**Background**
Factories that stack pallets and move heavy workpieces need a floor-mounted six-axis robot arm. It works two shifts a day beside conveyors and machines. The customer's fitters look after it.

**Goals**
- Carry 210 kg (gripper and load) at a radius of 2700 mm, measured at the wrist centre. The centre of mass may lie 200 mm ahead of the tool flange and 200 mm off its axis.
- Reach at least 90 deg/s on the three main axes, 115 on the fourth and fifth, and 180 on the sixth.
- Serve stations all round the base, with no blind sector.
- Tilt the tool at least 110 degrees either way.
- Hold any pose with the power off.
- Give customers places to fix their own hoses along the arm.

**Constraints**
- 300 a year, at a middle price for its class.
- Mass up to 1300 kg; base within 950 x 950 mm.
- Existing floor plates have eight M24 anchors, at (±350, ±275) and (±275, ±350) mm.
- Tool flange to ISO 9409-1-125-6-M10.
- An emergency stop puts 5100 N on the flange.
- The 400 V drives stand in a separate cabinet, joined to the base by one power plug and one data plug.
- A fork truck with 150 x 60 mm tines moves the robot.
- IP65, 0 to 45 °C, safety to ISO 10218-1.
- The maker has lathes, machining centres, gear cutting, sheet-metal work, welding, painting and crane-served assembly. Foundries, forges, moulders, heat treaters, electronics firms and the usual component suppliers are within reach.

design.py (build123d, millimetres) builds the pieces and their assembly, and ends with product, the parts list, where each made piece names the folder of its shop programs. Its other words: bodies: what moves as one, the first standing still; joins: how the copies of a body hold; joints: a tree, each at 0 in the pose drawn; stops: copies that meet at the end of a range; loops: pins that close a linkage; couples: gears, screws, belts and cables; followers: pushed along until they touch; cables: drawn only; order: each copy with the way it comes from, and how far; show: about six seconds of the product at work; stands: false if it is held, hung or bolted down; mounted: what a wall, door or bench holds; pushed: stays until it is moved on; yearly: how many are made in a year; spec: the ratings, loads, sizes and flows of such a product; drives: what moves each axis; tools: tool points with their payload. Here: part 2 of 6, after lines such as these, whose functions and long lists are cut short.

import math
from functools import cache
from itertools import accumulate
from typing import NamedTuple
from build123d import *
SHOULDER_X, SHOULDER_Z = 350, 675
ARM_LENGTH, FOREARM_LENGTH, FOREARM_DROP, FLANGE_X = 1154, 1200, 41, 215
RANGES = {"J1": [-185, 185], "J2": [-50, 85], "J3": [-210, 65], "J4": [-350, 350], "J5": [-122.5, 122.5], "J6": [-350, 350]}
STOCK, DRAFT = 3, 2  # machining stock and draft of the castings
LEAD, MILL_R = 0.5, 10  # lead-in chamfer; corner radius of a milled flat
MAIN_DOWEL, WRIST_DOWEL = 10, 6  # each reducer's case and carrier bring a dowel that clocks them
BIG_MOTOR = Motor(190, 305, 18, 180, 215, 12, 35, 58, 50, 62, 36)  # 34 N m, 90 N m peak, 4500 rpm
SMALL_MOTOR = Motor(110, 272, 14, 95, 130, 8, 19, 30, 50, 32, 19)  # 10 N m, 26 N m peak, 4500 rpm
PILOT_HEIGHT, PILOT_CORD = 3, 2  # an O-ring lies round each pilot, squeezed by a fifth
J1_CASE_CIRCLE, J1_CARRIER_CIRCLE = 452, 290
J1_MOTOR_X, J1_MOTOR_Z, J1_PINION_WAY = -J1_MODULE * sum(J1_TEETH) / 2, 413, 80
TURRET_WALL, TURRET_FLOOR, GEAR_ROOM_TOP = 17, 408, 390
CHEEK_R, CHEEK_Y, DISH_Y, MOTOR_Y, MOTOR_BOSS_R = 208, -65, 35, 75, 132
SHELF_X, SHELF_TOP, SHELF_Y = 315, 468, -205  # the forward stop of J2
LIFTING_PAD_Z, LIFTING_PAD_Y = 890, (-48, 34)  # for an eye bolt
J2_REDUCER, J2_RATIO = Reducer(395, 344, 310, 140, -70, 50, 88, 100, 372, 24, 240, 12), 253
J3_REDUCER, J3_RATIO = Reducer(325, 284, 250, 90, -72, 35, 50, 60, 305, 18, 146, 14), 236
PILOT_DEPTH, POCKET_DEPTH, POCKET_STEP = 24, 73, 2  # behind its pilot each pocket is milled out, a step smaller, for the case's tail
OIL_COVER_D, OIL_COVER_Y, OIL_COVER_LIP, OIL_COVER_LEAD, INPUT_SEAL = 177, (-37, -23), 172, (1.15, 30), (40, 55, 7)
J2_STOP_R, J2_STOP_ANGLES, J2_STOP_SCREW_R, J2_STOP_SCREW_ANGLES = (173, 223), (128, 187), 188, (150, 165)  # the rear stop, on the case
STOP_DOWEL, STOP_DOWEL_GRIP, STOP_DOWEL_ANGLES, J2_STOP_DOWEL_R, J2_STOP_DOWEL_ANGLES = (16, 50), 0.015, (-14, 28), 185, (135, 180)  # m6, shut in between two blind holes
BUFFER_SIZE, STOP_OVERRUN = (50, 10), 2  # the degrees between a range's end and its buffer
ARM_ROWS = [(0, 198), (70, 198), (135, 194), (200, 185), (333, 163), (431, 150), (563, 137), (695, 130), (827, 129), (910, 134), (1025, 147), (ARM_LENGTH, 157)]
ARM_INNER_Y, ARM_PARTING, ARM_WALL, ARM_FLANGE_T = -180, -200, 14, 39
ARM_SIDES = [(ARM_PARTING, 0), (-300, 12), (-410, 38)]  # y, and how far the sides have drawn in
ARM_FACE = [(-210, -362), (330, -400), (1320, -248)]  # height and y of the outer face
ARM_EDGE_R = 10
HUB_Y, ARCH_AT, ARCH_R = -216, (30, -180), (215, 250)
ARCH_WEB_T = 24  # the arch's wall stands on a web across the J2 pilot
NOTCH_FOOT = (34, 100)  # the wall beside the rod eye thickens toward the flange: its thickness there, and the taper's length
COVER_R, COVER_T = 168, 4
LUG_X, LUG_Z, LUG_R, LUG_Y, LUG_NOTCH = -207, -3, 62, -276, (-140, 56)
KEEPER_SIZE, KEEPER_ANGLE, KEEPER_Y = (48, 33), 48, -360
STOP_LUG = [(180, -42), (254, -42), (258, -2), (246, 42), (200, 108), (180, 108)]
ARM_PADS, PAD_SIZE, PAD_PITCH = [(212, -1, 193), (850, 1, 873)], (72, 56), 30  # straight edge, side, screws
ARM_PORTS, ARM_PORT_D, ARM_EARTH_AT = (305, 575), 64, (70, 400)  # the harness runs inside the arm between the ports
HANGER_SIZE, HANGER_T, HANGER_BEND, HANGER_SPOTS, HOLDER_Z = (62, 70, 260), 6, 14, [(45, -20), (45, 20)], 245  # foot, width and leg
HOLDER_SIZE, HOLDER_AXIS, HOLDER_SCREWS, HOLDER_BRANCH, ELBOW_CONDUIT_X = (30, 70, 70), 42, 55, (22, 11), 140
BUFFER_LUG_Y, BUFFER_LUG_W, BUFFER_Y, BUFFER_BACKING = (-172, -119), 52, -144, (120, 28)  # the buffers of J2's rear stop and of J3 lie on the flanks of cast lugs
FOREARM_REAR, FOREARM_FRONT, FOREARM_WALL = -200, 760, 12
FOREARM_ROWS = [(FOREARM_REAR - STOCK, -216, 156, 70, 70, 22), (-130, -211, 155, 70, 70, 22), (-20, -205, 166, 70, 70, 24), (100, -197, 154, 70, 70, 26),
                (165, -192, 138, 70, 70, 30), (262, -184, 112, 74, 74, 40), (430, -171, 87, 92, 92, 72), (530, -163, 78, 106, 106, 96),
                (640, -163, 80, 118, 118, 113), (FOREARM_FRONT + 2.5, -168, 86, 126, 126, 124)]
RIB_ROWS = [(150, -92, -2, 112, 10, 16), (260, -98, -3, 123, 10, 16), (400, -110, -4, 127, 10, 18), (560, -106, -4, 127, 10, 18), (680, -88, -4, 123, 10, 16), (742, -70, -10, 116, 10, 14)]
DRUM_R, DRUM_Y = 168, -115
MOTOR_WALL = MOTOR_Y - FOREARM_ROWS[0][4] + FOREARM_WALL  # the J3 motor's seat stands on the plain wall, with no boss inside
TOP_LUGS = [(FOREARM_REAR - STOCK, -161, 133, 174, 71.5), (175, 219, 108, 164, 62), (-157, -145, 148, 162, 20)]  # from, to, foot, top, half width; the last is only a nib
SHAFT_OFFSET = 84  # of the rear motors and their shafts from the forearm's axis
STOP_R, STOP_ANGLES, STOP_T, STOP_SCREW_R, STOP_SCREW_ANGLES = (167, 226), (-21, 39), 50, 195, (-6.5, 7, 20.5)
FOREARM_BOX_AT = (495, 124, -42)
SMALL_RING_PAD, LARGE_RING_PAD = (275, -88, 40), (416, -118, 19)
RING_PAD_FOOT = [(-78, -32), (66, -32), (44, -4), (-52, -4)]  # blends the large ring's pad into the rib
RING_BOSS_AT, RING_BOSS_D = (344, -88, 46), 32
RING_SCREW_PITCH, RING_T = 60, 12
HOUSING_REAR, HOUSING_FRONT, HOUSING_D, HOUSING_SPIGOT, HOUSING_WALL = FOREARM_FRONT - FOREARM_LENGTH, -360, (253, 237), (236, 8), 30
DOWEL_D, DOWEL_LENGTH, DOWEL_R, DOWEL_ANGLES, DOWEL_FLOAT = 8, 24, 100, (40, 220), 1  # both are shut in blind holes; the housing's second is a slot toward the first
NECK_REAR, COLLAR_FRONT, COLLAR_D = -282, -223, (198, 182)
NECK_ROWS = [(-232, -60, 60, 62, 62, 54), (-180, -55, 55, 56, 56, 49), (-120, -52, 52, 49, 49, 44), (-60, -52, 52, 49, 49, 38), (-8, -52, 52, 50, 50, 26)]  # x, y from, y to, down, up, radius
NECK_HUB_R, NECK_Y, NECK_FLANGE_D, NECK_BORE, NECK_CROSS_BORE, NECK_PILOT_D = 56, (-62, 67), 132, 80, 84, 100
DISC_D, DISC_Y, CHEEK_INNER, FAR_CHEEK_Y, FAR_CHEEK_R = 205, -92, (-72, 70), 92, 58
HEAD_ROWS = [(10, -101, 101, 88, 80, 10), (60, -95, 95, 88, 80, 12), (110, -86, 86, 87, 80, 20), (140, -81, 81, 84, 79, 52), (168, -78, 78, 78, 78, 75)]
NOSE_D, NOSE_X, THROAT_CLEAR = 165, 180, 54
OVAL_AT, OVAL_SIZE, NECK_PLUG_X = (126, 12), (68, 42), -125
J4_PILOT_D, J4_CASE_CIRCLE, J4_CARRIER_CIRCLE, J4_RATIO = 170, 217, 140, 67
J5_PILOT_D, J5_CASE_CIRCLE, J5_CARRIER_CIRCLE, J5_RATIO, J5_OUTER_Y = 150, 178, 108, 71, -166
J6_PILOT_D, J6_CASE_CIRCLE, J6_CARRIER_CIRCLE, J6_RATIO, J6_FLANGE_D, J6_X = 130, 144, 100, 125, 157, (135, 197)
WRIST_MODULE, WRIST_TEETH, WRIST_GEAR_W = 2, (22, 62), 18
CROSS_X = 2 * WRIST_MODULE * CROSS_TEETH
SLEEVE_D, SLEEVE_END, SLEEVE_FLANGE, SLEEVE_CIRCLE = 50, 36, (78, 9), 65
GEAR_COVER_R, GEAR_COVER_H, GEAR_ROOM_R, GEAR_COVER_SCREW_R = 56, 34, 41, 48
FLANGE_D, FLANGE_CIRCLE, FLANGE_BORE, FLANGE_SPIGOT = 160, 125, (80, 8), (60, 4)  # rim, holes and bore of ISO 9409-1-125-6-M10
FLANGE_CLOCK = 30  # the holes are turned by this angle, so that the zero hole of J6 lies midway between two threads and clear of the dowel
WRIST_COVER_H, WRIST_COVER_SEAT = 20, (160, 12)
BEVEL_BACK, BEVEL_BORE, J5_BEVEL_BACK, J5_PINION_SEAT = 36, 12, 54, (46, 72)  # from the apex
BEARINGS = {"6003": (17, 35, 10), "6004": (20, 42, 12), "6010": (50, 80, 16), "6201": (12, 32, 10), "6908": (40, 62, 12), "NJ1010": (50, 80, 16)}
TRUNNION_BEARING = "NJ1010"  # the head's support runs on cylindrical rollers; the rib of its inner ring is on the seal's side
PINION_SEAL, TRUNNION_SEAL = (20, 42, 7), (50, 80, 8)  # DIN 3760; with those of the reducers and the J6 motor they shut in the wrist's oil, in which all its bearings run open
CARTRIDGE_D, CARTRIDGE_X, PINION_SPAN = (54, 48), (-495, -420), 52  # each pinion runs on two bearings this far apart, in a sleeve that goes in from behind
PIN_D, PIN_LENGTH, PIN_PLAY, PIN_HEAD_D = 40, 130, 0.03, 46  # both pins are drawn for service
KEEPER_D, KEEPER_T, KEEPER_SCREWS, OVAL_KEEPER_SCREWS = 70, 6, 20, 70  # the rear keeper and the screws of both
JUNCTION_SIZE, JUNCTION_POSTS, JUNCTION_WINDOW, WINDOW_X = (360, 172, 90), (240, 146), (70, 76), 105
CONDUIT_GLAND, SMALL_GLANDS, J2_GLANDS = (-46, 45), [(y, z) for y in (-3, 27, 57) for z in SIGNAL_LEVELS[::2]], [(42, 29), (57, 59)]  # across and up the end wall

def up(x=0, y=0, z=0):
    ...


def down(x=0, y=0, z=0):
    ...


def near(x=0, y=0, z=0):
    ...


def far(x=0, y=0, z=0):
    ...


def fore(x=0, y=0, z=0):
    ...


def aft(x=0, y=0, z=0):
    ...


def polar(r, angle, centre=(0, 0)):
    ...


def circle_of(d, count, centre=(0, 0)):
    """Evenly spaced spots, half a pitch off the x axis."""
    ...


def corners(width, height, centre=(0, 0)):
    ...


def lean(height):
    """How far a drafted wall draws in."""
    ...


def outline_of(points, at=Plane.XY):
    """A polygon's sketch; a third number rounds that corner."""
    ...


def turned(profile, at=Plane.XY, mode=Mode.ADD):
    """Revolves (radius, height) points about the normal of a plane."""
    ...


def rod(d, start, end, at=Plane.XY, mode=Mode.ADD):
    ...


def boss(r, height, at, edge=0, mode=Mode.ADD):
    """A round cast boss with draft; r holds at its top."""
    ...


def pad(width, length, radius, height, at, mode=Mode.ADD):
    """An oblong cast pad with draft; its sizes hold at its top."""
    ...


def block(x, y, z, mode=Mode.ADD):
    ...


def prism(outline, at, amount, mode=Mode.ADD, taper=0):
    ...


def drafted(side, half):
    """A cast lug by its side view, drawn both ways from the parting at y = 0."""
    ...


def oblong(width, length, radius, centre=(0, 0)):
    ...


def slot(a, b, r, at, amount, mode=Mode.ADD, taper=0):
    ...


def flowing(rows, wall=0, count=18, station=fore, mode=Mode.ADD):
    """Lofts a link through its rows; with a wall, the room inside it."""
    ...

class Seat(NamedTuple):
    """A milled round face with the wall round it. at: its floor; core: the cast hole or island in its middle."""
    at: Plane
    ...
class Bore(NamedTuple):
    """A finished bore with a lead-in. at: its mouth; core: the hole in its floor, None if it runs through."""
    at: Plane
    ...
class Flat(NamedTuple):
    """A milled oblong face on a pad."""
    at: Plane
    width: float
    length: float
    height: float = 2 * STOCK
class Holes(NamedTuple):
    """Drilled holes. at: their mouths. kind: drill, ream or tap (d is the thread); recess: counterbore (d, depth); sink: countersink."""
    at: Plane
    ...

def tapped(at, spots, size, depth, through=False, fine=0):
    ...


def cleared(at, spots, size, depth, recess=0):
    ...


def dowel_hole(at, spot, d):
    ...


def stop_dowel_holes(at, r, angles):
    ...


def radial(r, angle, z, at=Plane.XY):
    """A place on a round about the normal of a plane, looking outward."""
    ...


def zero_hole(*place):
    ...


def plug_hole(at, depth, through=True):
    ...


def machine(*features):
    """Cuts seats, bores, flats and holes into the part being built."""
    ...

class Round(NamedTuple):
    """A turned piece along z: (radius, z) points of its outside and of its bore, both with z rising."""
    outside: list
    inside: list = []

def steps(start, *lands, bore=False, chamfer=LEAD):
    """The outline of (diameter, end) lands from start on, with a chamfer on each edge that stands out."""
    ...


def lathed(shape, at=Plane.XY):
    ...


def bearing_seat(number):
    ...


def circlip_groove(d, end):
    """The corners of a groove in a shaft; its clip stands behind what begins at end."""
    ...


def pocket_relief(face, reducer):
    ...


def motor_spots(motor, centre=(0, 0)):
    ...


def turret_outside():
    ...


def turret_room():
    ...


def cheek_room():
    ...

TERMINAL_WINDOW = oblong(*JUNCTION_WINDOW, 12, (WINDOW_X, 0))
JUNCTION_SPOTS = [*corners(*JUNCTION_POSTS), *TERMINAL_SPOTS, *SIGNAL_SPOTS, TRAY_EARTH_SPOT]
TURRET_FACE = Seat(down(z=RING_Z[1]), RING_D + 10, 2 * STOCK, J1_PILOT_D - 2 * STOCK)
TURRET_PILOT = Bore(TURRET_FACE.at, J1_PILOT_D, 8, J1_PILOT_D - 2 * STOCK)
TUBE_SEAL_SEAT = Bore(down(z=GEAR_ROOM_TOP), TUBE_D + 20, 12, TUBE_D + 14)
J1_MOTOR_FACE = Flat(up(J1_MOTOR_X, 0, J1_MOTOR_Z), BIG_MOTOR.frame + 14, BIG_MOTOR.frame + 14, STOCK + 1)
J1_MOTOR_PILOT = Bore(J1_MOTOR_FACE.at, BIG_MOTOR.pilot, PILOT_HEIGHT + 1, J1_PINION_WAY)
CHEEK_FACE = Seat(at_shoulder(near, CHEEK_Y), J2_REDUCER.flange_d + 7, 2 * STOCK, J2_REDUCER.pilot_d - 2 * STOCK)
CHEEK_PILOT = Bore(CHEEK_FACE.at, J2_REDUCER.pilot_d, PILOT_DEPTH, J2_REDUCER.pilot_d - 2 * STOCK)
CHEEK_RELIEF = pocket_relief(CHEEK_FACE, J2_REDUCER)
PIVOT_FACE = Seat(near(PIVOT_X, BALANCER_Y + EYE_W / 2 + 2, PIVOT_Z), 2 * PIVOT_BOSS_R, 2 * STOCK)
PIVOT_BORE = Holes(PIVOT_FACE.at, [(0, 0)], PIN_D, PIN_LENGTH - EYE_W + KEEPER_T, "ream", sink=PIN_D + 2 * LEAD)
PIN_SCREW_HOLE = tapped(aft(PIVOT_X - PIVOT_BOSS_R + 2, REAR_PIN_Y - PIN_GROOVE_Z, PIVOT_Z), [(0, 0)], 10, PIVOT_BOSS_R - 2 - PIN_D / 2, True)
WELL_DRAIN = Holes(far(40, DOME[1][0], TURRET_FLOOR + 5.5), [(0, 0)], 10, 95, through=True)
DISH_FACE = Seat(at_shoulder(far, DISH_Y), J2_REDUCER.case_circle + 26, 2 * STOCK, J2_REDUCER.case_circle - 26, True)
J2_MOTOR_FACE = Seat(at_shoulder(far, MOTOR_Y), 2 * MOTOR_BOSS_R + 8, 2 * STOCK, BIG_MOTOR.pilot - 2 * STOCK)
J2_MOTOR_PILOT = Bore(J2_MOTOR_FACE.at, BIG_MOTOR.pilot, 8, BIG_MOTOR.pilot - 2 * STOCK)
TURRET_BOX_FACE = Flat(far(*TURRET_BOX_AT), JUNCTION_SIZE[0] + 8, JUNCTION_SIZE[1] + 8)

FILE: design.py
LIFTING_FACE = Flat(up(SHOULDER_X, sum(LIFTING_PAD_Y) / 2, LIFTING_PAD_Z), 104, 96)
LIFTING_HOLE = tapped(LIFTING_FACE.at, [(0, 0)], 16, 26)
J1_CASE_HOLES = tapped(TURRET_FACE.at, circle_of(J1_CASE_CIRCLE, 18), 12, 24)
J1_MOTOR_HOLES = tapped(J1_MOTOR_FACE.at, motor_spots(BIG_MOTOR), BIG_MOTOR.screw, J1_MOTOR_Z - GEAR_ROOM_TOP, True)
J2_CASE_HOLES = cleared(CHEEK_FACE.at, circle_of(J2_REDUCER.case_circle, J2_REDUCER.case_screws), 12, DISH_Y - CHEEK_Y)  # drilled from the seal's side
J2_MOTOR_HOLES = tapped(J2_MOTOR_FACE.at, motor_spots(BIG_MOTOR), BIG_MOTOR.screw, 22)
TURRET_BOX_HOLES = tapped(TURRET_BOX_FACE.at, JUNCTION_SPOTS, 6, 12)
J1_OIL_HOLES = tapped(up(z=TURRET_FLOOR), [(0, 90), (0, -90)], 10, TURRET_FLOOR - GEAR_ROOM_TOP, True, 1)
J2_OIL_HOLES = tapped(J2_MOTOR_FACE.at, [(0, 114), (0, -114)], 12, 12, fine=1.5)
J2_OILWAYS = Holes(J2_MOTOR_FACE.at, J2_OIL_HOLES.spots, 6.6, MOTOR_Y - CHEEK_Y + J2_REDUCER.rear - 7, through=True)
J2_BUFFER_HOLE = tapped(fore(SHELF_X, SHELF_Y + 28, SHELF_TOP - 31), [(0, 0)], 8, 16)
TURRET_DOWELS = [dowel_hole(TURRET_FACE.at, (J1_CASE_CIRCLE / 2, 0), MAIN_DOWEL), dowel_hole(CHEEK_FACE.at, (J2_REDUCER.case_circle / 2, 0), MAIN_DOWEL)]


def make_turret():
    with BuildPart() as turret:
        add(turret_outside())
        add([turret_room(), cheek_room()], mode=Mode.SUBTRACT)
        machine(TURRET_FACE, TURRET_PILOT, TUBE_SEAL_SEAT, J1_MOTOR_FACE, J1_MOTOR_PILOT, CHEEK_FACE, CHEEK_PILOT, PIVOT_FACE, PIVOT_BORE)
        machine(DISH_FACE, J2_MOTOR_FACE, J2_MOTOR_PILOT, TURRET_BOX_FACE, LIFTING_FACE, LIFTING_HOLE, PIN_SCREW_HOLE, WELL_DRAIN, CHEEK_RELIEF, *TURRET_DOWELS)
        machine(J1_CASE_HOLES, J1_MOTOR_HOLES, J2_CASE_HOLES, J2_MOTOR_HOLES, TURRET_BOX_HOLES, J2_BUFFER_HOLE, J1_OIL_HOLES, J2_OIL_HOLES, J2_OILWAYS)
    return turret.part


# ================================================================ lower arm
ARM_J2_Y, ARM_J3_Y = CHEEK_Y - J2_REDUCER.face, DRUM_Y - J3_REDUCER.face


class BufferLug(NamedTuple):
    """A wedge on the arm's inner side, about the axis at height z. Its buffers' middles lie on the radius r, and their faces at the two angles."""
    z: float
    r: float
    angles: tuple

    def flank(self, k):
        """Under the buffer at the first or the second angle, looking out of the lug."""
        outward, way = Vector(polar(1, self.angles[k])), 2 * k - 1
        along, normal = Vector(outward.X, 0, outward.Y), way * Vector(-outward.Y, 0, outward.X)
        return Plane(Vector(0, BUFFER_Y, self.z) + along * self.r, along, normal).offset(-BUFFER_SIZE[1])

    def outline(self):
        """Of its top as cast, with stock on both flanks."""
        with BuildSketch(near(y=BUFFER_LUG_Y[1], z=self.z)) as outline:
            Circle(self.r + BUFFER_LUG_W / 2)
            Circle(self.r - BUFFER_LUG_W / 2, mode=Mode.SUBTRACT)
            half = math.radians(self.angles[1] - self.angles[0]) / 2
            apex = polar((BUFFER_SIZE[1] - STOCK) / math.sin(half), sum(self.angles) / 2)
            add(outline_of([apex, *[polar(2 * self.r, angle, apex) for angle in self.angles]]), mode=Mode.INTERSECT)
        return outline.sketch

    def relief(self, k):
        """What the end mill takes off that flank."""
        flank = self.flank(k).offset(MILL_R + 2)
        return Flat(Plane((flank.origin.X, BUFFER_LUG_Y[0], flank.origin.Z), flank.x_dir, (0, 1, 0)), BUFFER_LUG_W + 4 * MILL_R, 2 * MILL_R + 4, BUFFER_LUG_Y[1] - BUFFER_LUG_Y[0] + 2)

    @property
    def middle(self):
        return polar(self.r, sum(self.angles) / 2, (0, self.z))


# At peak torque the lug of J3 takes 63 kN and that of J2 87 kN: under 100 MPa at their roots
J3_LUG = BufferLug(ARM_LENGTH, 198, (STOP_ANGLES[1] - RANGES["J3"][0] + STOP_OVERRUN, 360 + STOP_ANGLES[0] - RANGES["J3"][1] - STOP_OVERRUN))
J2_LUG = BufferLug(0, 202, (50, J2_STOP_ANGLES[0] + RANGES["J2"][0] - STOP_OVERRUN))
BUFFER_FLANKS = [(J3_LUG, 0), (J3_LUG, 1), (J2_LUG, 1)]


def arm_outline(y, inset):
    side = [(half - inset, z) for z, half in ARM_ROWS]
    (hub, _), (head, top) = side[0], side[-1]
    with BuildSketch(near(y=y)) as outline:
        with BuildLine():
            ThreePointArc((-hub, 0), (0, -hub), (hub, 0))
            ThreePointArc((-head, top), (0, top + head), (head, top))
            for way in (1, -1):
                Spline([(way * x, z) for x, z in side], tangents=((0, 1), (0, 1)))
        make_face()
    return outline.sketch


def arm_face_y(z):
    (a, ya), (b, yb) = ARM_FACE[:2] if z < ARM_FACE[1][0] else ARM_FACE[1:]
    return ya + (yb - ya) * (z - a) / (b - a)


def trim_to_face(wall=0):
    low, crown, high = [(y + wall, z) for z, y in ARM_FACE]
    prism([(0, low[1]), low, (*crown, 600), high, (0, high[1])], fore(-400), 800, Mode.INTERSECT)


def cut_arch(grow=0):
    """The arch over the hub, under which the rod passes."""
    turned([(0, 0), (ARCH_R[0] + grow, 0), (ARCH_R[1] + grow, 190), (0, 190)], near(ARCH_AT[0], HUB_Y + grow, ARCH_AT[1]), Mode.SUBTRACT)


def lug_outline(grow=0):
    r, centre = LUG_R + grow, (LUG_X, LUG_Z)
    with BuildSketch() as outline:
        with BuildLine():
            ThreePointArc(polar(r, 135, centre), polar(r, 225, centre), polar(r, 320, centre))
            Polyline(polar(r, 320, centre), (-100 + grow, 28 - grow), (-100 + grow, 170 + grow), (-150, 170 + grow), (-178 - grow, 112), polar(r, 135, centre))
        make_face()
    return outline.sketch

@cache
def arm_outside():
    with BuildPart() as arm:
        loft([arm_outline(y, inset) for y, inset in ARM_SIDES])
        trim_to_face()
        outer = [f for f in arm.faces() if f.geom_type != GeomType.BSPLINE and f.center().Y < ARM_PARTING - 20]
        rim = [e for f in outer for e in f.edges() if sum(e in g.edges() for g in outer) == 1]
        fillet(rim, ARM_EDGE_R)
        loft([arm_outline(ARM_PARTING, 0), arm_outline(ARM_INNER_Y, 3)], ruled=True)
        cut_arch()
        # lug for the balancer's rod, and the room behind it for the rod eye
        with BuildPart():
            extrude(near(y=LUG_Y) * lug_outline(), 130, taper=DRAFT)
            trim_to_face(-0.6)
        block((-300, LUG_NOTCH[0]), (LUG_Y, HUB_Y - 1), (-150, LUG_NOTCH[1]), Mode.SUBTRACT)
        oval = []
        for y, grow in ((KEEPER_Y, 2), (KEEPER_Y - 24, 11)):
            with BuildSketch(near(LUG_X, y, LUG_Z)) as section:
                Ellipse(KEEPER_SIZE[0] + grow, KEEPER_SIZE[1] + grow * 0.5, rotation=KEEPER_ANGLE)
            oval.append(section.sketch)
        loft(oval, mode=Mode.SUBTRACT)
        # stop lug of J2
        prism(STOP_LUG, near(y=ARM_PARTING), 14, taper=DRAFT)
        prism([(x, -z) for x, z in STOP_LUG], far(y=ARM_PARTING), 34, taper=DRAFT)
        # sunk flats for a dress pack's clamps
        for z, side, _ in ARM_PADS:
            with BuildSketch(near(0, arm_face_y(z + side * PAD_SIZE[1]) + 1, z)) as flat:
                Ellipse(*PAD_SIZE)
                Rectangle(3 * PAD_SIZE[0], PAD_SIZE[1] + 1, align=(Align.CENTER, Align.MAX if side > 0 else Align.MIN), mode=Mode.SUBTRACT)
            with BuildSketch(near(0, arm_face_y(z + side * PAD_SIZE[1]) - 14, z - side * 6)) as mouth:
                Ellipse(PAD_SIZE[0] + 8, PAD_SIZE[1] + 14)
                Rectangle(3 * PAD_SIZE[0], PAD_SIZE[1] + 15, align=(Align.CENTER, Align.MAX if side > 0 else Align.MIN), mode=Mode.SUBTRACT)
            loft([flat.sketch, mouth.sketch], mode=Mode.SUBTRACT)
        # bosses on the inner side: both reducers and their buffers
        boss(J2_REDUCER.carrier_d / 2 + 3, ARM_J2_Y + STOCK - ARM_INNER_Y + 2, far(y=ARM_INNER_Y - 2))
        boss(J3_REDUCER.carrier_d / 2 + 3, ARM_J3_Y + STOCK - ARM_INNER_Y + 2, far(0, ARM_INNER_Y - 2, ARM_LENGTH))
        for lug in (J2_LUG, J3_LUG):
            extrude(lug.outline(), BUFFER_LUG_Y[1] - ARM_INNER_Y + 2, dir=(0, -1, 0), taper=-DRAFT)
    return arm.part


@cache
def arm_room():
    with BuildPart() as room:
        loft([arm_outline(y, inset + ARM_WALL) for y, inset in [(ARM_INNER_Y - ARM_WALL, 0), *ARM_SIDES[1:]]])
        trim_to_face(ARM_WALL)
        cut_arch(ARM_WALL)
        x, foot = LUG_NOTCH[0], ARM_J2_Y - ARM_FLANGE_T
        prism([(-300, 0), (x + NOTCH_FOOT[0], 0), (x + NOTCH_FOOT[0], foot), (x + ARM_WALL, foot - NOTCH_FOOT[1]), (x + ARM_WALL, -450), (-300, -450)], up(z=-250), 250 + LUG_NOTCH[1] + 30, Mode.SUBTRACT)
        rod(J2_REDUCER.carrier_d + 110, -5, ARM_FLANGE_T, near(y=ARM_J2_Y), Mode.SUBTRACT)
        rod(J3_REDUCER.carrier_d - 40, -5, ARM_FLANGE_T, near(0, ARM_J3_Y, ARM_LENGTH), Mode.SUBTRACT)
        for x, z in (J2_LUG.middle, J3_LUG.middle):
            rod(BUFFER_BACKING[0], 0, BUFFER_BACKING[1], near(x, ARM_INNER_Y, z), Mode.SUBTRACT)
        for z, side, _ in ARM_PADS:
            y = arm_face_y(z + side * PAD_SIZE[1])
            block((-PAD_SIZE[0] - 12, PAD_SIZE[0] + 12), (y - 30, y + ARM_WALL + 2), (z - side * 14, z + side * PAD_SIZE[1]), Mode.SUBTRACT)
        # the hub opens under the shoulder cover
        with BuildPart():
            rod(2 * (COVER_R - 20), ARM_FLANGE_T, 80, near(y=ARM_J2_Y))
            rod(J2_REDUCER.spigot_d - 2 * STOCK, 0, ARM_FLANGE_T, near(y=ARM_J2_Y))
            rod(2 * ARCH_R[0] - 40, -100, 100, near(ARCH_AT[0], HUB_Y, ARCH_AT[1]), Mode.INTERSECT)
        rod(J2_REDUCER.spigot_d - 2 * STOCK, -30, ARM_FLANGE_T - ARCH_WEB_T, near(y=ARM_J2_Y))
        rod(J3_REDUCER.spigot_d - 2 * STOCK, -30, ARM_FLANGE_T + 2, near(0, ARM_J3_Y, ARM_LENGTH))
        for z in ARM_PORTS:
            rod(ARM_PORT_D, -30, ARM_WALL + 4, near(0, ARM_INNER_Y, z))
        with BuildPart():
            extrude(near(y=HUB_Y + COVER_T) * cover_outline(1.5), 5 + COVER_T)
    return room.part


def cover_outline(grow=0):
    with BuildSketch() as outline:
        Circle(COVER_R + grow)
        with Locations(ARCH_AT):
            Circle(ARCH_R[0] - 4 + grow, mode=Mode.INTERSECT)
        fillet(outline.vertices().sort_by(Axis.Y)[-2:], 12 + grow)
    return outline.sketch


def hanger_seat(x, y, z, way=1):
    """For a bracket whose conduit runs along y through x and z; its foot points up, or with way = -1 down."""
    return Plane((x, y, z + way * HOLDER_AXIS), (0, 0, way), (0, 1, 0))


BUFFER_FACES = [lug.relief(k) for lug, k in BUFFER_FLANKS]
BUFFER_HOLES = [tapped(lug.flank(k), [(0, 0)], 8, 16) for lug, k in BUFFER_FLANKS]
ARM_J2_FACE = Seat(far(y=ARM_J2_Y), J2_REDUCER.carrier_d + 16, 2 * STOCK, J2_REDUCER.spigot_d - 2 * STOCK)
ARM_J2_PILOT = Bore(ARM_J2_FACE.at, J2_REDUCER.spigot_d, 12, J2_REDUCER.spigot_d - 2 * STOCK)
ARM_J3_FACE = Seat(far(0, ARM_J3_Y, ARM_LENGTH), J3_REDUCER.carrier_d + 16, 2 * STOCK, J3_REDUCER.spigot_d - 2 * STOCK)
ARM_J3_PILOT = Bore(ARM_J3_FACE.at, J3_REDUCER.spigot_d, 12, J3_REDUCER.spigot_d - 2 * STOCK)
LUG_BORE = Holes(near(y=KEEPER_Y), [(LUG_X, LUG_Z)], PIN_D, LUG_Y - KEEPER_Y, "ream", True, sink=PIN_HEAD_D + 1.2)
OVAL_KEEPER_TAPS = tapped(LUG_BORE.at, [polar(way * OVAL_KEEPER_SCREWS / 2, KEEPER_ANGLE, (LUG_X, LUG_Z)) for way in (-1, 1)], 6, 13)
ARM_FIXING_HOLES = tapped(far(y=ARM_INNER_Y), [(way * PAD_PITCH / 2, -z) for _, _, z in ARM_PADS for way in (-1, 1)], 8, ARM_FLANGE_T + ARM_INNER_Y - ARM_J2_Y, True)  # in line with those of the flats
J2_CARRIER_HOLES = tapped(ARM_J2_FACE.at, circle_of(J2_REDUCER.carrier_circle, J2_REDUCER.carrier_screws), 16, 28)
J3_CARRIER_HOLES = tapped(ARM_J3_FACE.at, circle_of(J3_REDUCER.carrier_circle, J3_REDUCER.carrier_screws), 16, ARM_FLANGE_T, True)
ARM_EARTH_HOLE = tapped(far(ARM_EARTH_AT[0], ARM_INNER_Y, ARM_EARTH_AT[1]), [(0, 0)], 6, ARM_WALL, True)
ARM_HANGER_HOLES = [tapped(hanger_seat(0, ARM_INNER_Y, z, way), HANGER_SPOTS, 8, ARM_WALL, True) for z, way in zip(ARM_PORTS, (1, -1))]
CARRIER_DOWEL_SPOT = (100, 0)
ARM_DOWELS = [dowel_hole(face.at, CARRIER_DOWEL_SPOT, MAIN_DOWEL) for face in (ARM_J2_FACE, ARM_J3_FACE)]
J2_ZERO_ANGLE, J3_ZERO_ANGLE = -45, 160
ARM_ZEROS = [zero_hole(half - 1, angle, 10 - ARM_INNER_Y, near(z=z)) for (z, half), angle in ((ARM_ROWS[0], J2_ZERO_ANGLE), (ARM_ROWS[-1], J3_ZERO_ANGLE))]
COVER_SPOTS = [polar(COVER_R - 10, a) for a in (-150, -110, -70, -30)]
COVER_HOLES = tapped(near(y=HUB_Y + COVER_T), COVER_SPOTS, 5, 10)
PAD_HOLES = [tapped(near(0, arm_face_y(z + side * PAD_SIZE[1]) + 1, height), [(-PAD_PITCH / 2, 0), (PAD_PITCH / 2, 0)], 8, ARM_WALL + 1, True) for z, side, height in ARM_PADS]


def make_lower_arm():
    with BuildPart() as arm:
        add(arm_outside())
        add(arm_room(), mode=Mode.SUBTRACT)
        machine(ARM_J2_FACE, ARM_J2_PILOT, ARM_J3_FACE, ARM_J3_PILOT, *BUFFER_FACES, LUG_BORE, OVAL_KEEPER_TAPS)
        machine(*BUFFER_HOLES, *ARM_HANGER_HOLES, ARM_EARTH_HOLE, *ARM_DOWELS, *ARM_ZEROS)
        machine(J2_CARRIER_HOLES, J3_CARRIER_HOLES, COVER_HOLES, ARM_FIXING_HOLES, *PAD_HOLES)
    return arm.part


# ================================================================ forearm
REAR_MOTOR_Z = [way * SHAFT_OFFSET - FOREARM_DROP for way in (1, -1)]
LAND_X = FOREARM_FRONT - HOUSING_SPIGOT[1]


def sector_outline(radii, angles, at=Plane.XY, corner=0):
    (inner, outer), (a, b) = radii, angles
    with BuildSketch(at) as section:
        with BuildLine():
            for r in radii:
                ThreePointArc(polar(r, a), polar(r, (a + b) / 2), polar(r, b))
            for angle in angles:
                Line(polar(inner, angle), polar(outer, angle))
        make_face()
        if corner:
            fillet(section.vertices(), corner)
    return section.sketch


def sector(radii, angles, at, amount, taper=0):
    extrude(sector_outline(radii, angles, at), amount, dir=at.z_dir, taper=taper)


@cache
def forearm_outside():
    with BuildPart() as forearm:
        flowing(FOREARM_ROWS, count=20)
        flowing(RIB_ROWS, count=10)
        boss(DRUM_R - 3, STOCK - DRUM_Y, near())
        sector((STOP_R[0] - 20, STOP_R[1] + 2), (STOP_ANGLES[0], STOP_ANGLES[1] - 4), near(), STOCK - DRUM_Y, DRAFT)
        boss(MOTOR_BOSS_R - 4, 30, far(y=MOTOR_Y + STOCK - 30))
        for start, end, foot, top, half in TOP_LUGS:
            back = (top - foot) / 10
            drafted([(start, foot), (end, foot), (end - back, top), (start + (start > FOREARM_REAR) * back, top)], half)
        for x, y, z in (SMALL_RING_PAD, LARGE_RING_PAD):
            pad(RING_SCREW_PITCH + 34, 24, 8, STOCK - y - 30, near(x, -30, z))
        prism(RING_PAD_FOOT, near(LARGE_RING_PAD[0], -60, LARGE_RING_PAD[2]), -LARGE_RING_PAD[1] - 63, taper=DRAFT)
        boss(RING_BOSS_D / 2, -RING_BOSS_AT[1] - 30, near(RING_BOSS_AT[0], -30, RING_BOSS_AT[2]), 3)
        pad(*JUNCTION_SIZE[:2], 10, 70, FOREARM_BOX_FACE.at.offset(STOCK - 70))
        pad(*HANGER_SIZE[:2], 6, 14, HANGER_FACE.at.offset(STOCK - 14))
    return forearm.part


@cache
def forearm_room():
    with BuildPart() as room:
        flowing(FOREARM_ROWS, FOREARM_WALL, 20)
        flowing(RIB_ROWS[1:5], FOREARM_WALL, 8)
        block((-300, FOREARM_REAR + 22), (-200, 200), (-300, 300), Mode.SUBTRACT)
        block((LAND_X - 28, 900), (-200, 200), (-300, 300), Mode.SUBTRACT)
        rod(J3_REDUCER.pilot_d + 30, 28, 200, near(), Mode.SUBTRACT)
        rod(OIL_COVER_D + 22, -OIL_COVER_Y[1], 200, near(), Mode.SUBTRACT)
        # pocket of the J3 reducer, and the way through to its motor
        pocket, through = J3_REDUCER.pilot_d / 2 - STOCK, BIG_MOTOR.pilot / 2 - STOCK
        floor, lip = J3_REDUCER.rear - 3, OIL_COVER_WAY.core / 2
        turned([(0, 30), (pocket, 30), (pocket, floor, 2), (lip, floor), (lip, DRUM_Y), (through, DRUM_Y), (through, DRUM_Y - MOTOR_Y - 30), (0, DRUM_Y - MOTOR_Y - 30)], near(y=DRUM_Y))
        for z in REAR_MOTOR_Z:
            rod(SMALL_MOTOR.pilot - 2 * STOCK, -25, 30, aft(FOREARM_REAR, 0, z))
        # the front lets in the J6 motor, its plugs and both cartridges
        front = fore(LAND_X - 32, 0, -FOREARM_DROP)
        rod(176, 0, 70, front)
        slot((0, -SHAFT_OFFSET), (0, SHAFT_OFFSET), CARTRIDGE_D[1] / 2 + STOCK, front, 70)
        slot((0, 0), (-74, 0), 30, front, 70)
        rod(HOUSING_SPIGOT[0] - 2 * STOCK, 32 + STOCK, 70, front)
        prism(oblong(JUNCTION_SIZE[0] - 2 * FOREARM_WALL, JUNCTION_SIZE[1] - 46, 16), FOREARM_BOX_FACE.at.offset(-80), 66)
        prism(TERMINAL_WINDOW, FOREARM_BOX_FACE.at.offset(-60), 90)
    return room.part


FOREARM_REAR_FACE = Flat(aft(FOREARM_REAR, 0, -20), 156, 406)
REAR_MOTOR_PILOTS = [Bore(aft(FOREARM_REAR, 0, z), SMALL_MOTOR.pilot, 8, SMALL_MOTOR.pilot - 2 * STOCK) for z in REAR_MOTOR_Z]
FOREARM_FRONT_FACE = Seat(fore(FOREARM_FRONT - 0.3, 0, -FOREARM_DROP), HOUSING_D[0] + 12, 2 * STOCK, HOUSING_SPIGOT[0] - 2 * STOCK)
FOREARM_FRONT_PILOT = Bore(FOREARM_FRONT_FACE.at, HOUSING_SPIGOT[0], HOUSING_SPIGOT[1] - 0.3, 160)
DRUM_FACE = Seat(near(y=DRUM_Y), 2 * STOP_R[1] + 6, 14, J3_REDUCER.pilot_d - 2 * STOCK)
DRUM_PILOT = Bore(DRUM_FACE.at, J3_REDUCER.pilot_d, PILOT_DEPTH, J3_REDUCER.pilot_d - 2 * STOCK)
DRUM_RELIEF = pocket_relief(DRUM_FACE, J3_REDUCER)
DRUM_DOWEL = dowel_hole(DRUM_FACE.at, (J3_REDUCER.case_circle / 2, 0), MAIN_DOWEL)
J3_MOTOR_FACE = Seat(far(y=MOTOR_Y), 2 * MOTOR_BOSS_R + 4, 2 * STOCK, BIG_MOTOR.pilot - 2 * STOCK)
J3_MOTOR_PILOT = Bore(J3_MOTOR_FACE.at, BIG_MOTOR.pilot, MOTOR_WALL + 1)
OIL_COVER_SEAT = Bore(far(y=OIL_COVER_Y[1]), OIL_COVER_D, OIL_COVER_Y[1] - OIL_COVER_Y[0], OIL_COVER_LIP - 2 * STOCK, OIL_COVER_LEAD)
OIL_COVER_WAY = Seat(far(y=OIL_COVER_Y[0] - 4), OIL_COVER_LIP, 5, OIL_COVER_SEAT.core)
J3_PLUG_HOLES = [plug_hole(radial(DRUM_R - 2, angle, 84, near()), 11, False) for angle in (100, 260)]  # to fill and to drain
J3_OILWAYS = [Holes(hole.at, hole.spots, 6.6, DRUM_R - DRUM_RELIEF.d / 2, through=True) for hole in J3_PLUG_HOLES]
FOREARM_BOX_FACE = Flat(far(*FOREARM_BOX_AT).rotated((0, 180, 0)), JUNCTION_SIZE[0] + 8, JUNCTION_SIZE[1] + 8)
HANGER_HOLES = tapped(hanger_seat(ELBOW_CONDUIT_X, MOTOR_Y, FOREARM_BOX_AT[2] - CONDUIT_GLAND[0]), HANGER_SPOTS, 8, MOTOR_WALL, True)
HANGER_FACE = Flat(HANGER_HOLES.at.shift_origin(HANGER_HOLES.at.from_local_coords((HANGER_SIZE[0] / 2, 0))), HANGER_SIZE[0] + 8, HANGER_SIZE[1] + 8)
RING_FACES = [Flat(near(*at), RING_SCREW_PITCH + 40, 32, STOCK + 1) for at in (SMALL_RING_PAD, LARGE_RING_PAD)]
# twelve long screws pass through the J4 case and the gear housing, so that the wrist comes off shut; four short ones keep it so
HOUSING_SPOTS, J4_CASE_SPOTS = ([polar(J4_CASE_CIRCLE / 2, turn + way * a) for turn in (0, 180) for way in (1, -1) for a in angles] for angles in ((30, 50, 70), (10,)))
REAR_MOTOR_HOLES = [tapped(aft(FOREARM_REAR, 0, z), motor_spots(SMALL_MOTOR), SMALL_MOTOR.screw, 22, True) for z in REAR_MOTOR_Z]
HOUSING_HOLES = tapped(fore(LAND_X, 0, -FOREARM_DROP), HOUSING_SPOTS, 8, 28, True)
J3_CASE_HOLES = tapped(DRUM_FACE.at, circle_of(J3_REDUCER.case_circle, J3_REDUCER.case_screws), 12, 28)
J3_MOTOR_HOLES = tapped(J3_MOTOR_FACE.at, motor_spots(BIG_MOTOR), BIG_MOTOR.screw, MOTOR_WALL, True)
STOP_SPOTS = [polar(STOP_SCREW_R, a) for a in STOP_SCREW_ANGLES]
STOP_HOLES = tapped(DRUM_FACE.at, STOP_SPOTS, 10, 25)
STOP_DOWEL_HOLES = stop_dowel_holes(DRUM_FACE.at, STOP_SCREW_R, STOP_DOWEL_ANGLES)
RING_SPOTS = [(-RING_SCREW_PITCH / 2, 0), (RING_SCREW_PITCH / 2, 0)]
RING_HOLES = [tapped(face.at, RING_SPOTS, 6, 14) for face in RING_FACES]
FOREARM_BOX_HOLES = tapped(FOREARM_BOX_FACE.at, JUNCTION_SPOTS, 6, 12)
DOWEL_SPOTS = [polar(DOWEL_R, a) for a in DOWEL_ANGLES]
FOREARM_DOWELS = Holes(HOUSING_HOLES.at, DOWEL_SPOTS, DOWEL_D, DOWEL_LENGTH / 2 + 1, "ream")
# fixture holes, in line with the screws of the J3 motor and of the stop block, in line with the rear motors' bores and between them
POCKET_FIXINGS = tapped(near(y=DRUM_Y - J3_REDUCER.rear + 3), motor_spots(BIG_MOTOR), 8, FOREARM_WALL, True)
STOP_WAYS = Holes(DRUM_FACE.at, STOP_SPOTS, 6.6, 58, through=True)
FAR_FIXINGS = tapped(far(y=FOREARM_ROWS[0][4] + 1), [(x, -z) for x, z in STOP_SPOTS], 8, FOREARM_WALL + 1, True)
REAR_FIXINGS = tapped(aft(FOREARM_REAR, 0, -FOREARM_DROP), [(-16, 0), (16, 0)], 8, 22, True)
FRONT_FIXINGS = Holes(HOUSING_HOLES.at, [(36, 90), (36, -90)], 6.6, 28, through=True)
LUG_HOLES = [tapped(up((start + end) / 2 + 1, 0, top), [(0, 0)], 12, 18) for start, end, _, top, _ in TOP_LUGS[:2]]  # for eye bolts


def make_forearm():
    with BuildPart() as forearm:
        add(forearm_outside())
        add(forearm_room(), mode=Mode.SUBTRACT)
        machine(FOREARM_REAR_FACE, *REAR_MOTOR_PILOTS, FOREARM_FRONT_FACE, FOREARM_FRONT_PILOT, DRUM_FACE, DRUM_PILOT, J3_MOTOR_FACE, J3_MOTOR_PILOT, FOREARM_BOX_FACE, *RING_FACES)
        machine(*REAR_MOTOR_HOLES, HOUSING_HOLES, J3_CASE_HOLES, J3_MOTOR_HOLES, STOP_HOLES, *RING_HOLES, FOREARM_BOX_HOLES, *LUG_HOLES, FOREARM_DOWELS)
        machine(POCKET_FIXINGS, STOP_WAYS, FAR_FIXINGS, REAR_FIXINGS, FRONT_FIXINGS, DRUM_RELIEF, DRUM_DOWEL, STOP_DOWEL_HOLES)
        machine(OIL_COVER_SEAT, OIL_COVER_WAY, *J3_PLUG_HOLES, *J3_OILWAYS, HANGER_FACE, HANGER_HOLES)
    return forearm.part


# ================================================================ wrist castings
HOUSING_BACK = HOUSING_REAR - HOUSING_SPIGOT[1]
HOUSING_FLOOR = HOUSING_BACK + HOUSING_WALL
PINION_SPOTS = [(0, SHAFT_OFFSET), (0, -SHAFT_OFFSET)]
GEAR_ROOM = (WRIST_MODULE * (WRIST_TEETH[1] + 2) + 10, WRIST_MODULE * (WRIST_TEETH[0] + 2) + 3)


@cache
def housing_casting():
    with BuildPart() as housing:
        spigot = HOUSING_SPIGOT[0] / 2 + STOCK
        turned([(0, HOUSING_BACK - STOCK), (spigot, HOUSING_BACK - STOCK), (spigot + 0.5, HOUSING_REAR - STOCK), (HOUSING_D[0] / 2 - 0.2, HOUSING_REAR - STOCK), (HOUSING_D[0] / 2, HOUSING_REAR),
                (HOUSING_D[1] / 2, HOUSING_FRONT), (HOUSING_D[1] / 2 - 0.3, HOUSING_FRONT + STOCK), (0, HOUSING_FRONT + STOCK)], fore())
        depth = HOUSING_FRONT - HOUSING_FLOOR
        turned([(0, 0), (GEAR_ROOM[0] / 2, 0, 2), (GEAR_ROOM[0] / 2 + lean(depth), depth), (0, depth)], fore(HOUSING_FLOOR + STOCK), Mode.SUBTRACT)
    return housing.part


HOUSING_FACE = Seat(fore(HOUSING_FRONT), HOUSING_D[1] + 10, 2 * STOCK, GEAR_ROOM[0])
HOUSING_PILOT = Bore(HOUSING_FACE.at, J4_PILOT_D, 6, GEAR_ROOM[0])
HOUSING_FLOOR_FACE = Seat(fore(HOUSING_FLOOR), GEAR_ROOM[0] - 6, STOCK + 1)
# the pinions' rooms are cut from behind, and end short of the face on which the case's O-ring lies
PINION_ROOMS = [Seat(aft(HOUSING_FRONT - 5, y, z), GEAR_ROOM[1], HOUSING_FRONT - 5 - CARTRIDGE_X[1] + 1) for y, z in PINION_SPOTS]
CARTRIDGE_SEATS = [Bore(aft(HOUSING_BACK, y, z), CARTRIDGE_D[0], CARTRIDGE_X[1] - HOUSING_BACK, 0) for y, z in PINION_SPOTS]
HOLLOW_BEARING_X = HOUSING_FLOOR - BEARINGS["6908"][2]
HOLLOW_SEAT = Bore(aft(HOLLOW_BEARING_X), bearing_seat("6908"), BEARINGS["6908"][2] + 1)
HOUSING_BACK_FACE = Seat(aft(HOUSING_BACK), HOUSING_SPIGOT[0] + 12, 2 * STOCK)
HOUSING_SHOULDER = steps(HOUSING_BACK, (HOUSING_SPIGOT[0] - 0.25, HOUSING_REAR), (HOUSING_D[0] + 4, HOUSING_REAR + 1))[:4]  # it leads in; two dowels locate it
J6_MOTOR_PILOT = Bore(HOUSING_BACK_FACE.at, SMALL_MOTOR.pilot, PILOT_HEIGHT + 1, 0)
HOLLOW_WAY = Bore(aft(HOUSING_BACK + J6_MOTOR_PILOT.depth), BEARINGS["6908"][1] + 4, HOLLOW_BEARING_X - HOUSING_BACK - J6_MOTOR_PILOT.depth)
CARTRIDGE_HOLES = tapped(HOUSING_BACK_FACE.at, corners(60, 2 * SHAFT_OFFSET - 30), 6, 17)
HOUSING_CLEAR_HOLES = cleared(HOUSING_FACE.at, HOUSING_SPOTS, 8, HOUSING_FRONT - HOUSING_BACK)
J4_CASE_HOLES = tapped(HOUSING_FACE.at, J4_CASE_SPOTS, 8, 20)
J4_CASE_DOWEL = dowel_hole(HOUSING_FACE.at, (J4_CASE_CIRCLE / 2, 0), WRIST_DOWEL)
HOUSING_FIXINGS = Holes(HOUSING_FACE.at, DOWEL_SPOTS, 6.6, HOUSING_FRONT - HOUSING_BACK, through=True)
HOUSING_DOWEL = Holes(HOUSING_BACK_FACE.at, [polar(DOWEL_R, 180 - DOWEL_ANGLES[0])], DOWEL_D, 14, "ream")
DOWEL_SLOT_ENDS, DOWEL_SLOT_ANGLE = (DOWEL_R - DOWEL_FLOAT, DOWEL_R + DOWEL_FLOAT), 180 - DOWEL_ANGLES[1]
HOUSING_PLUG_HOLES = [plug_hole(radial(123, angle, -395, fore()), 11, False) for angle in (60, -60)]  # to fill and to drain
HOUSING_OILWAYS = [Holes(hole.at, hole.spots, 6.6, 55, through=True) for hole in HOUSING_PLUG_HOLES]
J6_MOTOR_HOLES = tapped(HOUSING_BACK_FACE.at, motor_spots(SMALL_MOTOR), SMALL_MOTOR.screw, 19)


def make_gear_housing():
    with BuildPart() as housing:
        add(housing_casting())
        turned([*HOUSING_SHOULDER, (HOUSING_SHOULDER[-1][0], HOUSING_BACK)], fore(), Mode.SUBTRACT)
        machine(HOUSING_FACE, HOUSING_PILOT, HOUSING_FLOOR_FACE, *PINION_ROOMS, *CARTRIDGE_SEATS, HOLLOW_SEAT, HOUSING_BACK_FACE, J6_MOTOR_PILOT, HOLLOW_WAY)
        machine(HOUSING_CLEAR_HOLES, J4_CASE_HOLES, J6_MOTOR_HOLES, HOUSING_FIXINGS, HOUSING_DOWEL, CARTRIDGE_HOLES, J4_CASE_DOWEL, *HOUSING_PLUG_HOLES, *HOUSING_OILWAYS)
        slot(*[polar(r, DOWEL_SLOT_ANGLE) for r in DOWEL_SLOT_ENDS], DOWEL_D / 2, HOUSING_BACK_FACE.at, -HOUSING_DOWEL.depth, Mode.SUBTRACT)
    return housing.part


def upright(x):
    """A station across the neck, whose parting is level."""
    return Plane((x, 0, 0), (0, 0, -1), (1, 0, 0))


@cache
def neck_outside():
    with BuildPart() as neck:
        turned([(0, NECK_REAR - STOCK), (COLLAR_D[0] / 2, NECK_REAR - STOCK), (COLLAR_D[0] / 2, COLLAR_FRONT - 24), (COLLAR_D[1] / 2, COLLAR_FRONT - 1, 3), (0, COLLAR_FRONT + 3)], fore())
        flowing(NECK_ROWS, count=9, station=upright)
        start, end = NECK_Y[0] - STOCK, NECK_Y[1] + STOCK
        turned([(0, start), (NECK_FLANGE_D / 2, start), (NECK_FLANGE_D / 2, start + 25), (NECK_HUB_R, start + 37), (NECK_HUB_R, end), (0, end)], far())
    return neck.part

@cache
def neck_room():
    with BuildPart() as room:
        way, seat = NECK_BORE / 2 + 1.5, NECK_BORE / 2 - STOCK
        turned([(0, NECK_REAR - 30), (way, NECK_REAR - 30), (way, NECK_REAR + 24), (82, NECK_REAR + 24, 4), (78, COLLAR_FRONT - 14, 4), (way, COLLAR_FRONT - 12), (way, -74), (seat, -68), (seat, -20), (0, -20)], fore())
        wide, trunnion = NECK_CROSS_BORE / 2 - STOCK, BEARINGS[TRUNNION_BEARING][1] / 2 - STOCK
        turned([(0, NECK_Y[0] - 30), (wide, NECK_Y[0] - 30), (wide, -45), (wide + 2, -42), (wide + 2, 30), (trunnion - 2, 40), (trunnion - 2, NECK_Y[1] + 30), (0, NECK_Y[1] + 30)], far())
    return room.part


NECK_FACE = Seat(aft(NECK_REAR), COLLAR_D[0] + 10, 2 * STOCK, NECK_BORE + 3)
NECK_PILOT = Bore(NECK_FACE.at, NECK_PILOT_D, 6, NECK_BORE + 3)
NECK_SEAT = Bore(aft(-74), bearing_seat("6010"), 74 - J5_PINION_SEAT[0] + 16, 0)
NECK_BEARING_X = -J5_PINION_SEAT[0] - BEARINGS["6010"][2]
NECK_GROOVE = circlip_groove(NECK_SEAT.d, NECK_BEARING_X)
NECK_J5_FACE = Seat(near(y=NECK_Y[0]), NECK_FLANGE_D + 8, 2 * STOCK, NECK_CROSS_BORE - 2 * STOCK)
NECK_J5_PILOT = Bore(NECK_J5_FACE.at, NECK_CROSS_BORE, 21, NECK_CROSS_BORE - 2 * STOCK)
NECK_FAR_FACE = Seat(far(y=NECK_Y[1]), 2 * NECK_HUB_R + 8, 2 * STOCK, 68)
TRUNNION_SEAT = Bore(NECK_FAR_FACE.at, bearing_seat(TRUNNION_BEARING), BEARINGS[TRUNNION_BEARING][2] + TRUNNION_SEAL[2], NECK_FAR_FACE.core)
NECK_PLUG_SEAT = Seat(near(NECK_PLUG_X, -49), 26, 8)
J4_CARRIER_HOLES = tapped(NECK_FACE.at, circle_of(J4_CARRIER_CIRCLE, 12), 10, 24, True)
J5_CARRIER_HOLES = tapped(NECK_J5_FACE.at, circle_of(J5_CARRIER_CIRCLE, 12), 10, 16)
NECK_PLUG_HOLE = tapped(NECK_PLUG_SEAT.at, [(0, 0)], 12, 9, True, 1.5)
BEVEL_PLUG_HOLES = [plug_hole(radial(NECK_HUB_R, angle, 0, near()), 16) for angle in (90, -90)]  # fill and drain the room of the four bevel gears
NECK_DOWELS = [dowel_hole(NECK_FACE.at, (-J4_CARRIER_CIRCLE / 2, 0), WRIST_DOWEL), dowel_hole(NECK_J5_FACE.at, (J5_CARRIER_CIRCLE / 2, 0), WRIST_DOWEL)]
NECK_ZEROS = [zero_hole(COLLAR_D[0] / 2, 90, NECK_REAR + 12, fore()), zero_hole(NECK_FLANGE_D / 2, 90, -NECK_Y[0] - 12, near())]


def make_neck():
    with BuildPart() as neck:
        add(neck_outside())
        add(neck_room(), mode=Mode.SUBTRACT)
        machine(NECK_FACE, NECK_PILOT, NECK_SEAT, NECK_J5_FACE, NECK_J5_PILOT, NECK_FAR_FACE, TRUNNION_SEAT, NECK_PLUG_SEAT)
        turned(NECK_GROOVE, fore(), Mode.SUBTRACT)
        machine(J4_CARRIER_HOLES, J5_CARRIER_HOLES, NECK_PLUG_HOLE, *BEVEL_PLUG_HOLES, *NECK_DOWELS, *NECK_ZEROS)
    return neck.part


CROSS_SPOTS = [(0, 0), (CROSS_X, 0)]
NOSE_CORE_X = J6_X[0] + 5  # the pocket's floor is cast thick, and milled down for the reducer's tail


@cache
def head_outside():
    with BuildPart() as head:
        flowing(HEAD_ROWS, count=9)
        boss(DISC_D / 2, STOCK - DISC_Y, near())
        boss(DISC_D / 2, 20, far())
        rod(NOSE_D, CROSS_X, NOSE_X + STOCK, fore())
        slot(*CROSS_SPOTS, FAR_CHEEK_R + lean(FAR_CHEEK_Y + STOCK), far(), FAR_CHEEK_Y + STOCK, taper=DRAFT)
        run = (OVAL_SIZE[0] - OVAL_SIZE[1]) / 2
        slot((0, -run), (0, run), OVAL_SIZE[1] / 2 + 1, near(OVAL_AT[0], -65, OVAL_AT[1]), STOCK - DISC_Y - 65, taper=DRAFT)
    return head.part


@cache
def head_throat():
    """The room between the cheeks, in which the neck swings."""
    with BuildPart() as throat:
        swing = math.radians(180 - RANGES["J5"][1])
        apex, reach = THROAT_CLEAR / math.sin(swing), 125
        flank = apex + reach / math.tan(swing)
        prism([(-130, -reach), (flank, -reach), (apex, 0, 20), (flank, reach), (-130, reach)], far(y=CHEEK_INNER[0]), 170)
        slot(*CROSS_SPOTS, FAR_CHEEK_R + lean(FAR_CHEEK_Y + STOCK - CHEEK_INNER[1]) + 1.2, far(y=CHEEK_INNER[1]), 50, Mode.SUBTRACT)
        rod(NECK_FLANGE_D + 8, CHEEK_INNER[0], -22, far())
        rod(J5_PILOT_D - 2 * STOCK, DISC_Y - 30, CHEEK_INNER[0] + 1, far())
        rod(SLEEVE_D - 2 * STOCK, CHEEK_INNER[1] - 1, FAR_CHEEK_Y + 30, far())
    return throat.part


@cache
def head_room():
    with BuildPart() as room:
        turned([(0, -27), (27, -27, 6), (27, SLEEVE_END + 12), (SLEEVE_D / 2 - STOCK, SLEEVE_END + 16), (SLEEVE_D / 2 - STOCK, FAR_CHEEK_Y + 30), (0, FAR_CHEEK_Y + 30)], far(CROSS_X))
        turned([(0, CROSS_X), (25, CROSS_X), (25, NOSE_CORE_X), (J6_PILOT_D / 2 - STOCK, NOSE_CORE_X, 2), (J6_PILOT_D / 2 - STOCK, NOSE_X + 30), (0, NOSE_X + 30)], fore())
    return room.part


HEAD_J5_FACE = Seat(near(y=DISC_Y), DISC_D + 2, 2 * STOCK, J5_PILOT_D - 2 * STOCK)
HEAD_J5_PILOT = Bore(HEAD_J5_FACE.at, J5_PILOT_D, CHEEK_INNER[0] - DISC_Y + 0.5)
OVAL_FACE = Flat(near(OVAL_AT[0], DISC_Y, OVAL_AT[1]), OVAL_SIZE[1] + 6, OVAL_SIZE[0] + 6)
HEAD_FAR_FACE = Flat(far(CROSS_X / 2, FAR_CHEEK_Y), CROSS_X + 2 * FAR_CHEEK_R + 8, 2 * FAR_CHEEK_R + 8)
SLEEVE_SEATS = [Bore(far(x, FAR_CHEEK_Y), SLEEVE_D, depth) for x, depth in ((0, FAR_CHEEK_Y - CHEEK_INNER[1] + 1), (CROSS_X, FAR_CHEEK_Y - SLEEVE_END - 11))]
NOSE_FACE = Seat(fore(NOSE_X), NOSE_D + 8, 2 * STOCK, J6_PILOT_D - 2 * STOCK)
NOSE_PILOT = Bore(NOSE_FACE.at, J6_PILOT_D, NOSE_X - J6_X[0] + 0.5, J6_PILOT_D - 2 * STOCK)
J5_CASE_SPOTS = circle_of(J5_CASE_CIRCLE, 12)
J5_CASE_HOLES = [tapped(HEAD_J5_FACE.at, spots, 8, CHEEK_INNER[0] - DISC_Y, through) for spots, through in ((J5_CASE_SPOTS[1:-1], True), (J5_CASE_SPOTS[::11], False))]
J6_CASE_HOLES = tapped(NOSE_FACE.at, circle_of(J6_CASE_CIRCLE, 16), 6, 13)
SLEEVE_HOLES = tapped(far(y=FAR_CHEEK_Y), [p for centre in CROSS_SPOTS for p in circle_of(SLEEVE_CIRCLE, 4, centre)], 5, 14)
GEAR_COVER_SPOTS = [polar(GEAR_COVER_SCREW_R, a + turn, centre) for centre, turn in zip(CROSS_SPOTS, (180, 0)) for a in (-90, -30, 30, 90)]
GEAR_COVER_HOLES = tapped(far(y=FAR_CHEEK_Y), GEAR_COVER_SPOTS, 5, 13)
IDLER_HOLE = Holes(far(CROSS_X / 2, FAR_CHEEK_Y), [(0, 0)], BEARINGS["6201"][0], FAR_CHEEK_Y - CHEEK_INNER[1], "ream", True)
HEAD_PLUG_HOLE = tapped(near(OVAL_AT[0] - 2, DISC_Y), [(0, 0)], 12, 10, fine=1.5)
HEAD_OILWAY = Holes(HEAD_PLUG_HOLE.at, [(0, 0)], 8, 76)
HEAD_DOWELS = [dowel_hole(HEAD_J5_FACE.at, (0, J5_CASE_CIRCLE / 2), WRIST_DOWEL), dowel_hole(NOSE_FACE.at, (J6_CASE_CIRCLE / 2, 0), WRIST_DOWEL)]


def make_head():
    with BuildPart() as head:
        add(head_outside())
        add([head_throat(), head_room()], mode=Mode.SUBTRACT)
        machine(HEAD_J5_FACE, HEAD_J5_PILOT, OVAL_FACE, HEAD_FAR_FACE, *SLEEVE_SEATS, NOSE_FACE, NOSE_PILOT)
        machine(*J5_CASE_HOLES, J6_CASE_HOLES, SLEEVE_HOLES, GEAR_COVER_HOLES, IDLER_HOLE, HEAD_PLUG_HOLE, HEAD_OILWAY, *HEAD_DOWELS)
    return head.part


# ================================================================ covers and flange
WRIST_COVER = Round([(DISC_D / 2 - LEAD, 0), (DISC_D / 2, LEAD), (DISC_D / 2, WRIST_COVER_H - 2, 8), (0, WRIST_COVER_H)],
                    steps(0, (WRIST_COVER_SEAT[0] + 0.1, WRIST_COVER_SEAT[1] + 2), (0, WRIST_COVER_H), bore=True))
WRIST_COVER_HOLES = [tapped(Plane((*polar(DISC_D / 2, a), 6), (0, 0, 1), (*polar(1, a), 0)), [(0, 0)], 6, (DISC_D - WRIST_COVER_SEAT[0]) / 2, True) for a in (30, 150, 270)]


def make_wrist_cover():
    with BuildPart() as cover:
        lathed(WRIST_COVER)
        machine(*WRIST_COVER_HOLES)
    return cover.part


GEAR_COVER_CLEAR_HOLES = cleared(up(z=GEAR_COVER_H), GEAR_COVER_SPOTS, 5, GEAR_COVER_H, 5.5)
GEAR_ROOM_H = GEAR_COVER_H - 5
COVER_PLUG_HOLES = [plug_hole(radial(GEAR_COVER_R, angle, GEAR_ROOM_H / 2, up(CROSS_X / 2)), GEAR_COVER_R - GEAR_ROOM_R) for angle in (-90, 90)]  # to fill and to drain


def make_gear_cover():
    with BuildPart() as cover:
        slot(*CROSS_SPOTS, GEAR_COVER_R, up(), GEAR_COVER_H)
        chamfer(cover.faces().sort_by(Axis.Z)[-1].edges(), 2)
        slot(*CROSS_SPOTS, GEAR_ROOM_R, up(), GEAR_ROOM_H, Mode.SUBTRACT)
        machine(GEAR_COVER_CLEAR_HOLES, *COVER_PLUG_HOLES)
    return cover.part


FLANGE_T = FLANGE_X - J6_X[1]
TOOL_FLANGE = Round(steps(0, (FLANGE_D, FLANGE_T)), steps(0, (FLANGE_SPIGOT[0], FLANGE_T - FLANGE_BORE[1]), (FLANGE_BORE[0], FLANGE_T), bore=True))
FLANGE_CLEAR_HOLES = cleared(up(z=FLANGE_T), circle_of(J6_CARRIER_CIRCLE, 12), 8, FLANGE_T, 9)
TOOL_FACE = up(z=FLANGE_T).rotated((0, 0, FLANGE_CLOCK))
TOOL_HOLES = tapped(TOOL_FACE, circle_of(FLANGE_CIRCLE, 6), 10, FLANGE_T, True)
TOOL_DOWEL = Holes(TOOL_FACE, [(FLANGE_CIRCLE / 2, 0)], 10, FLANGE_T, "ream", True)
J6_ZERO_ANGLE = 90
FLANGE_DOWEL, FLANGE_ZERO = dowel_hole(down(), polar(J6_CARRIER_CIRCLE / 2, -FLANGE_CLOCK), WRIST_DOWEL), zero_hole(FLANGE_D / 2, J6_ZERO_ANGLE, FLANGE_T / 2)


def make_tool_flange():
    with BuildPart() as flange:
        lathed(TOOL_FLANGE)
        machine(FLANGE_CLEAR_HOLES, TOOL_HOLES, TOOL_DOWEL, FLANGE_DOWEL, FLANGE_ZERO)
    return flange.part
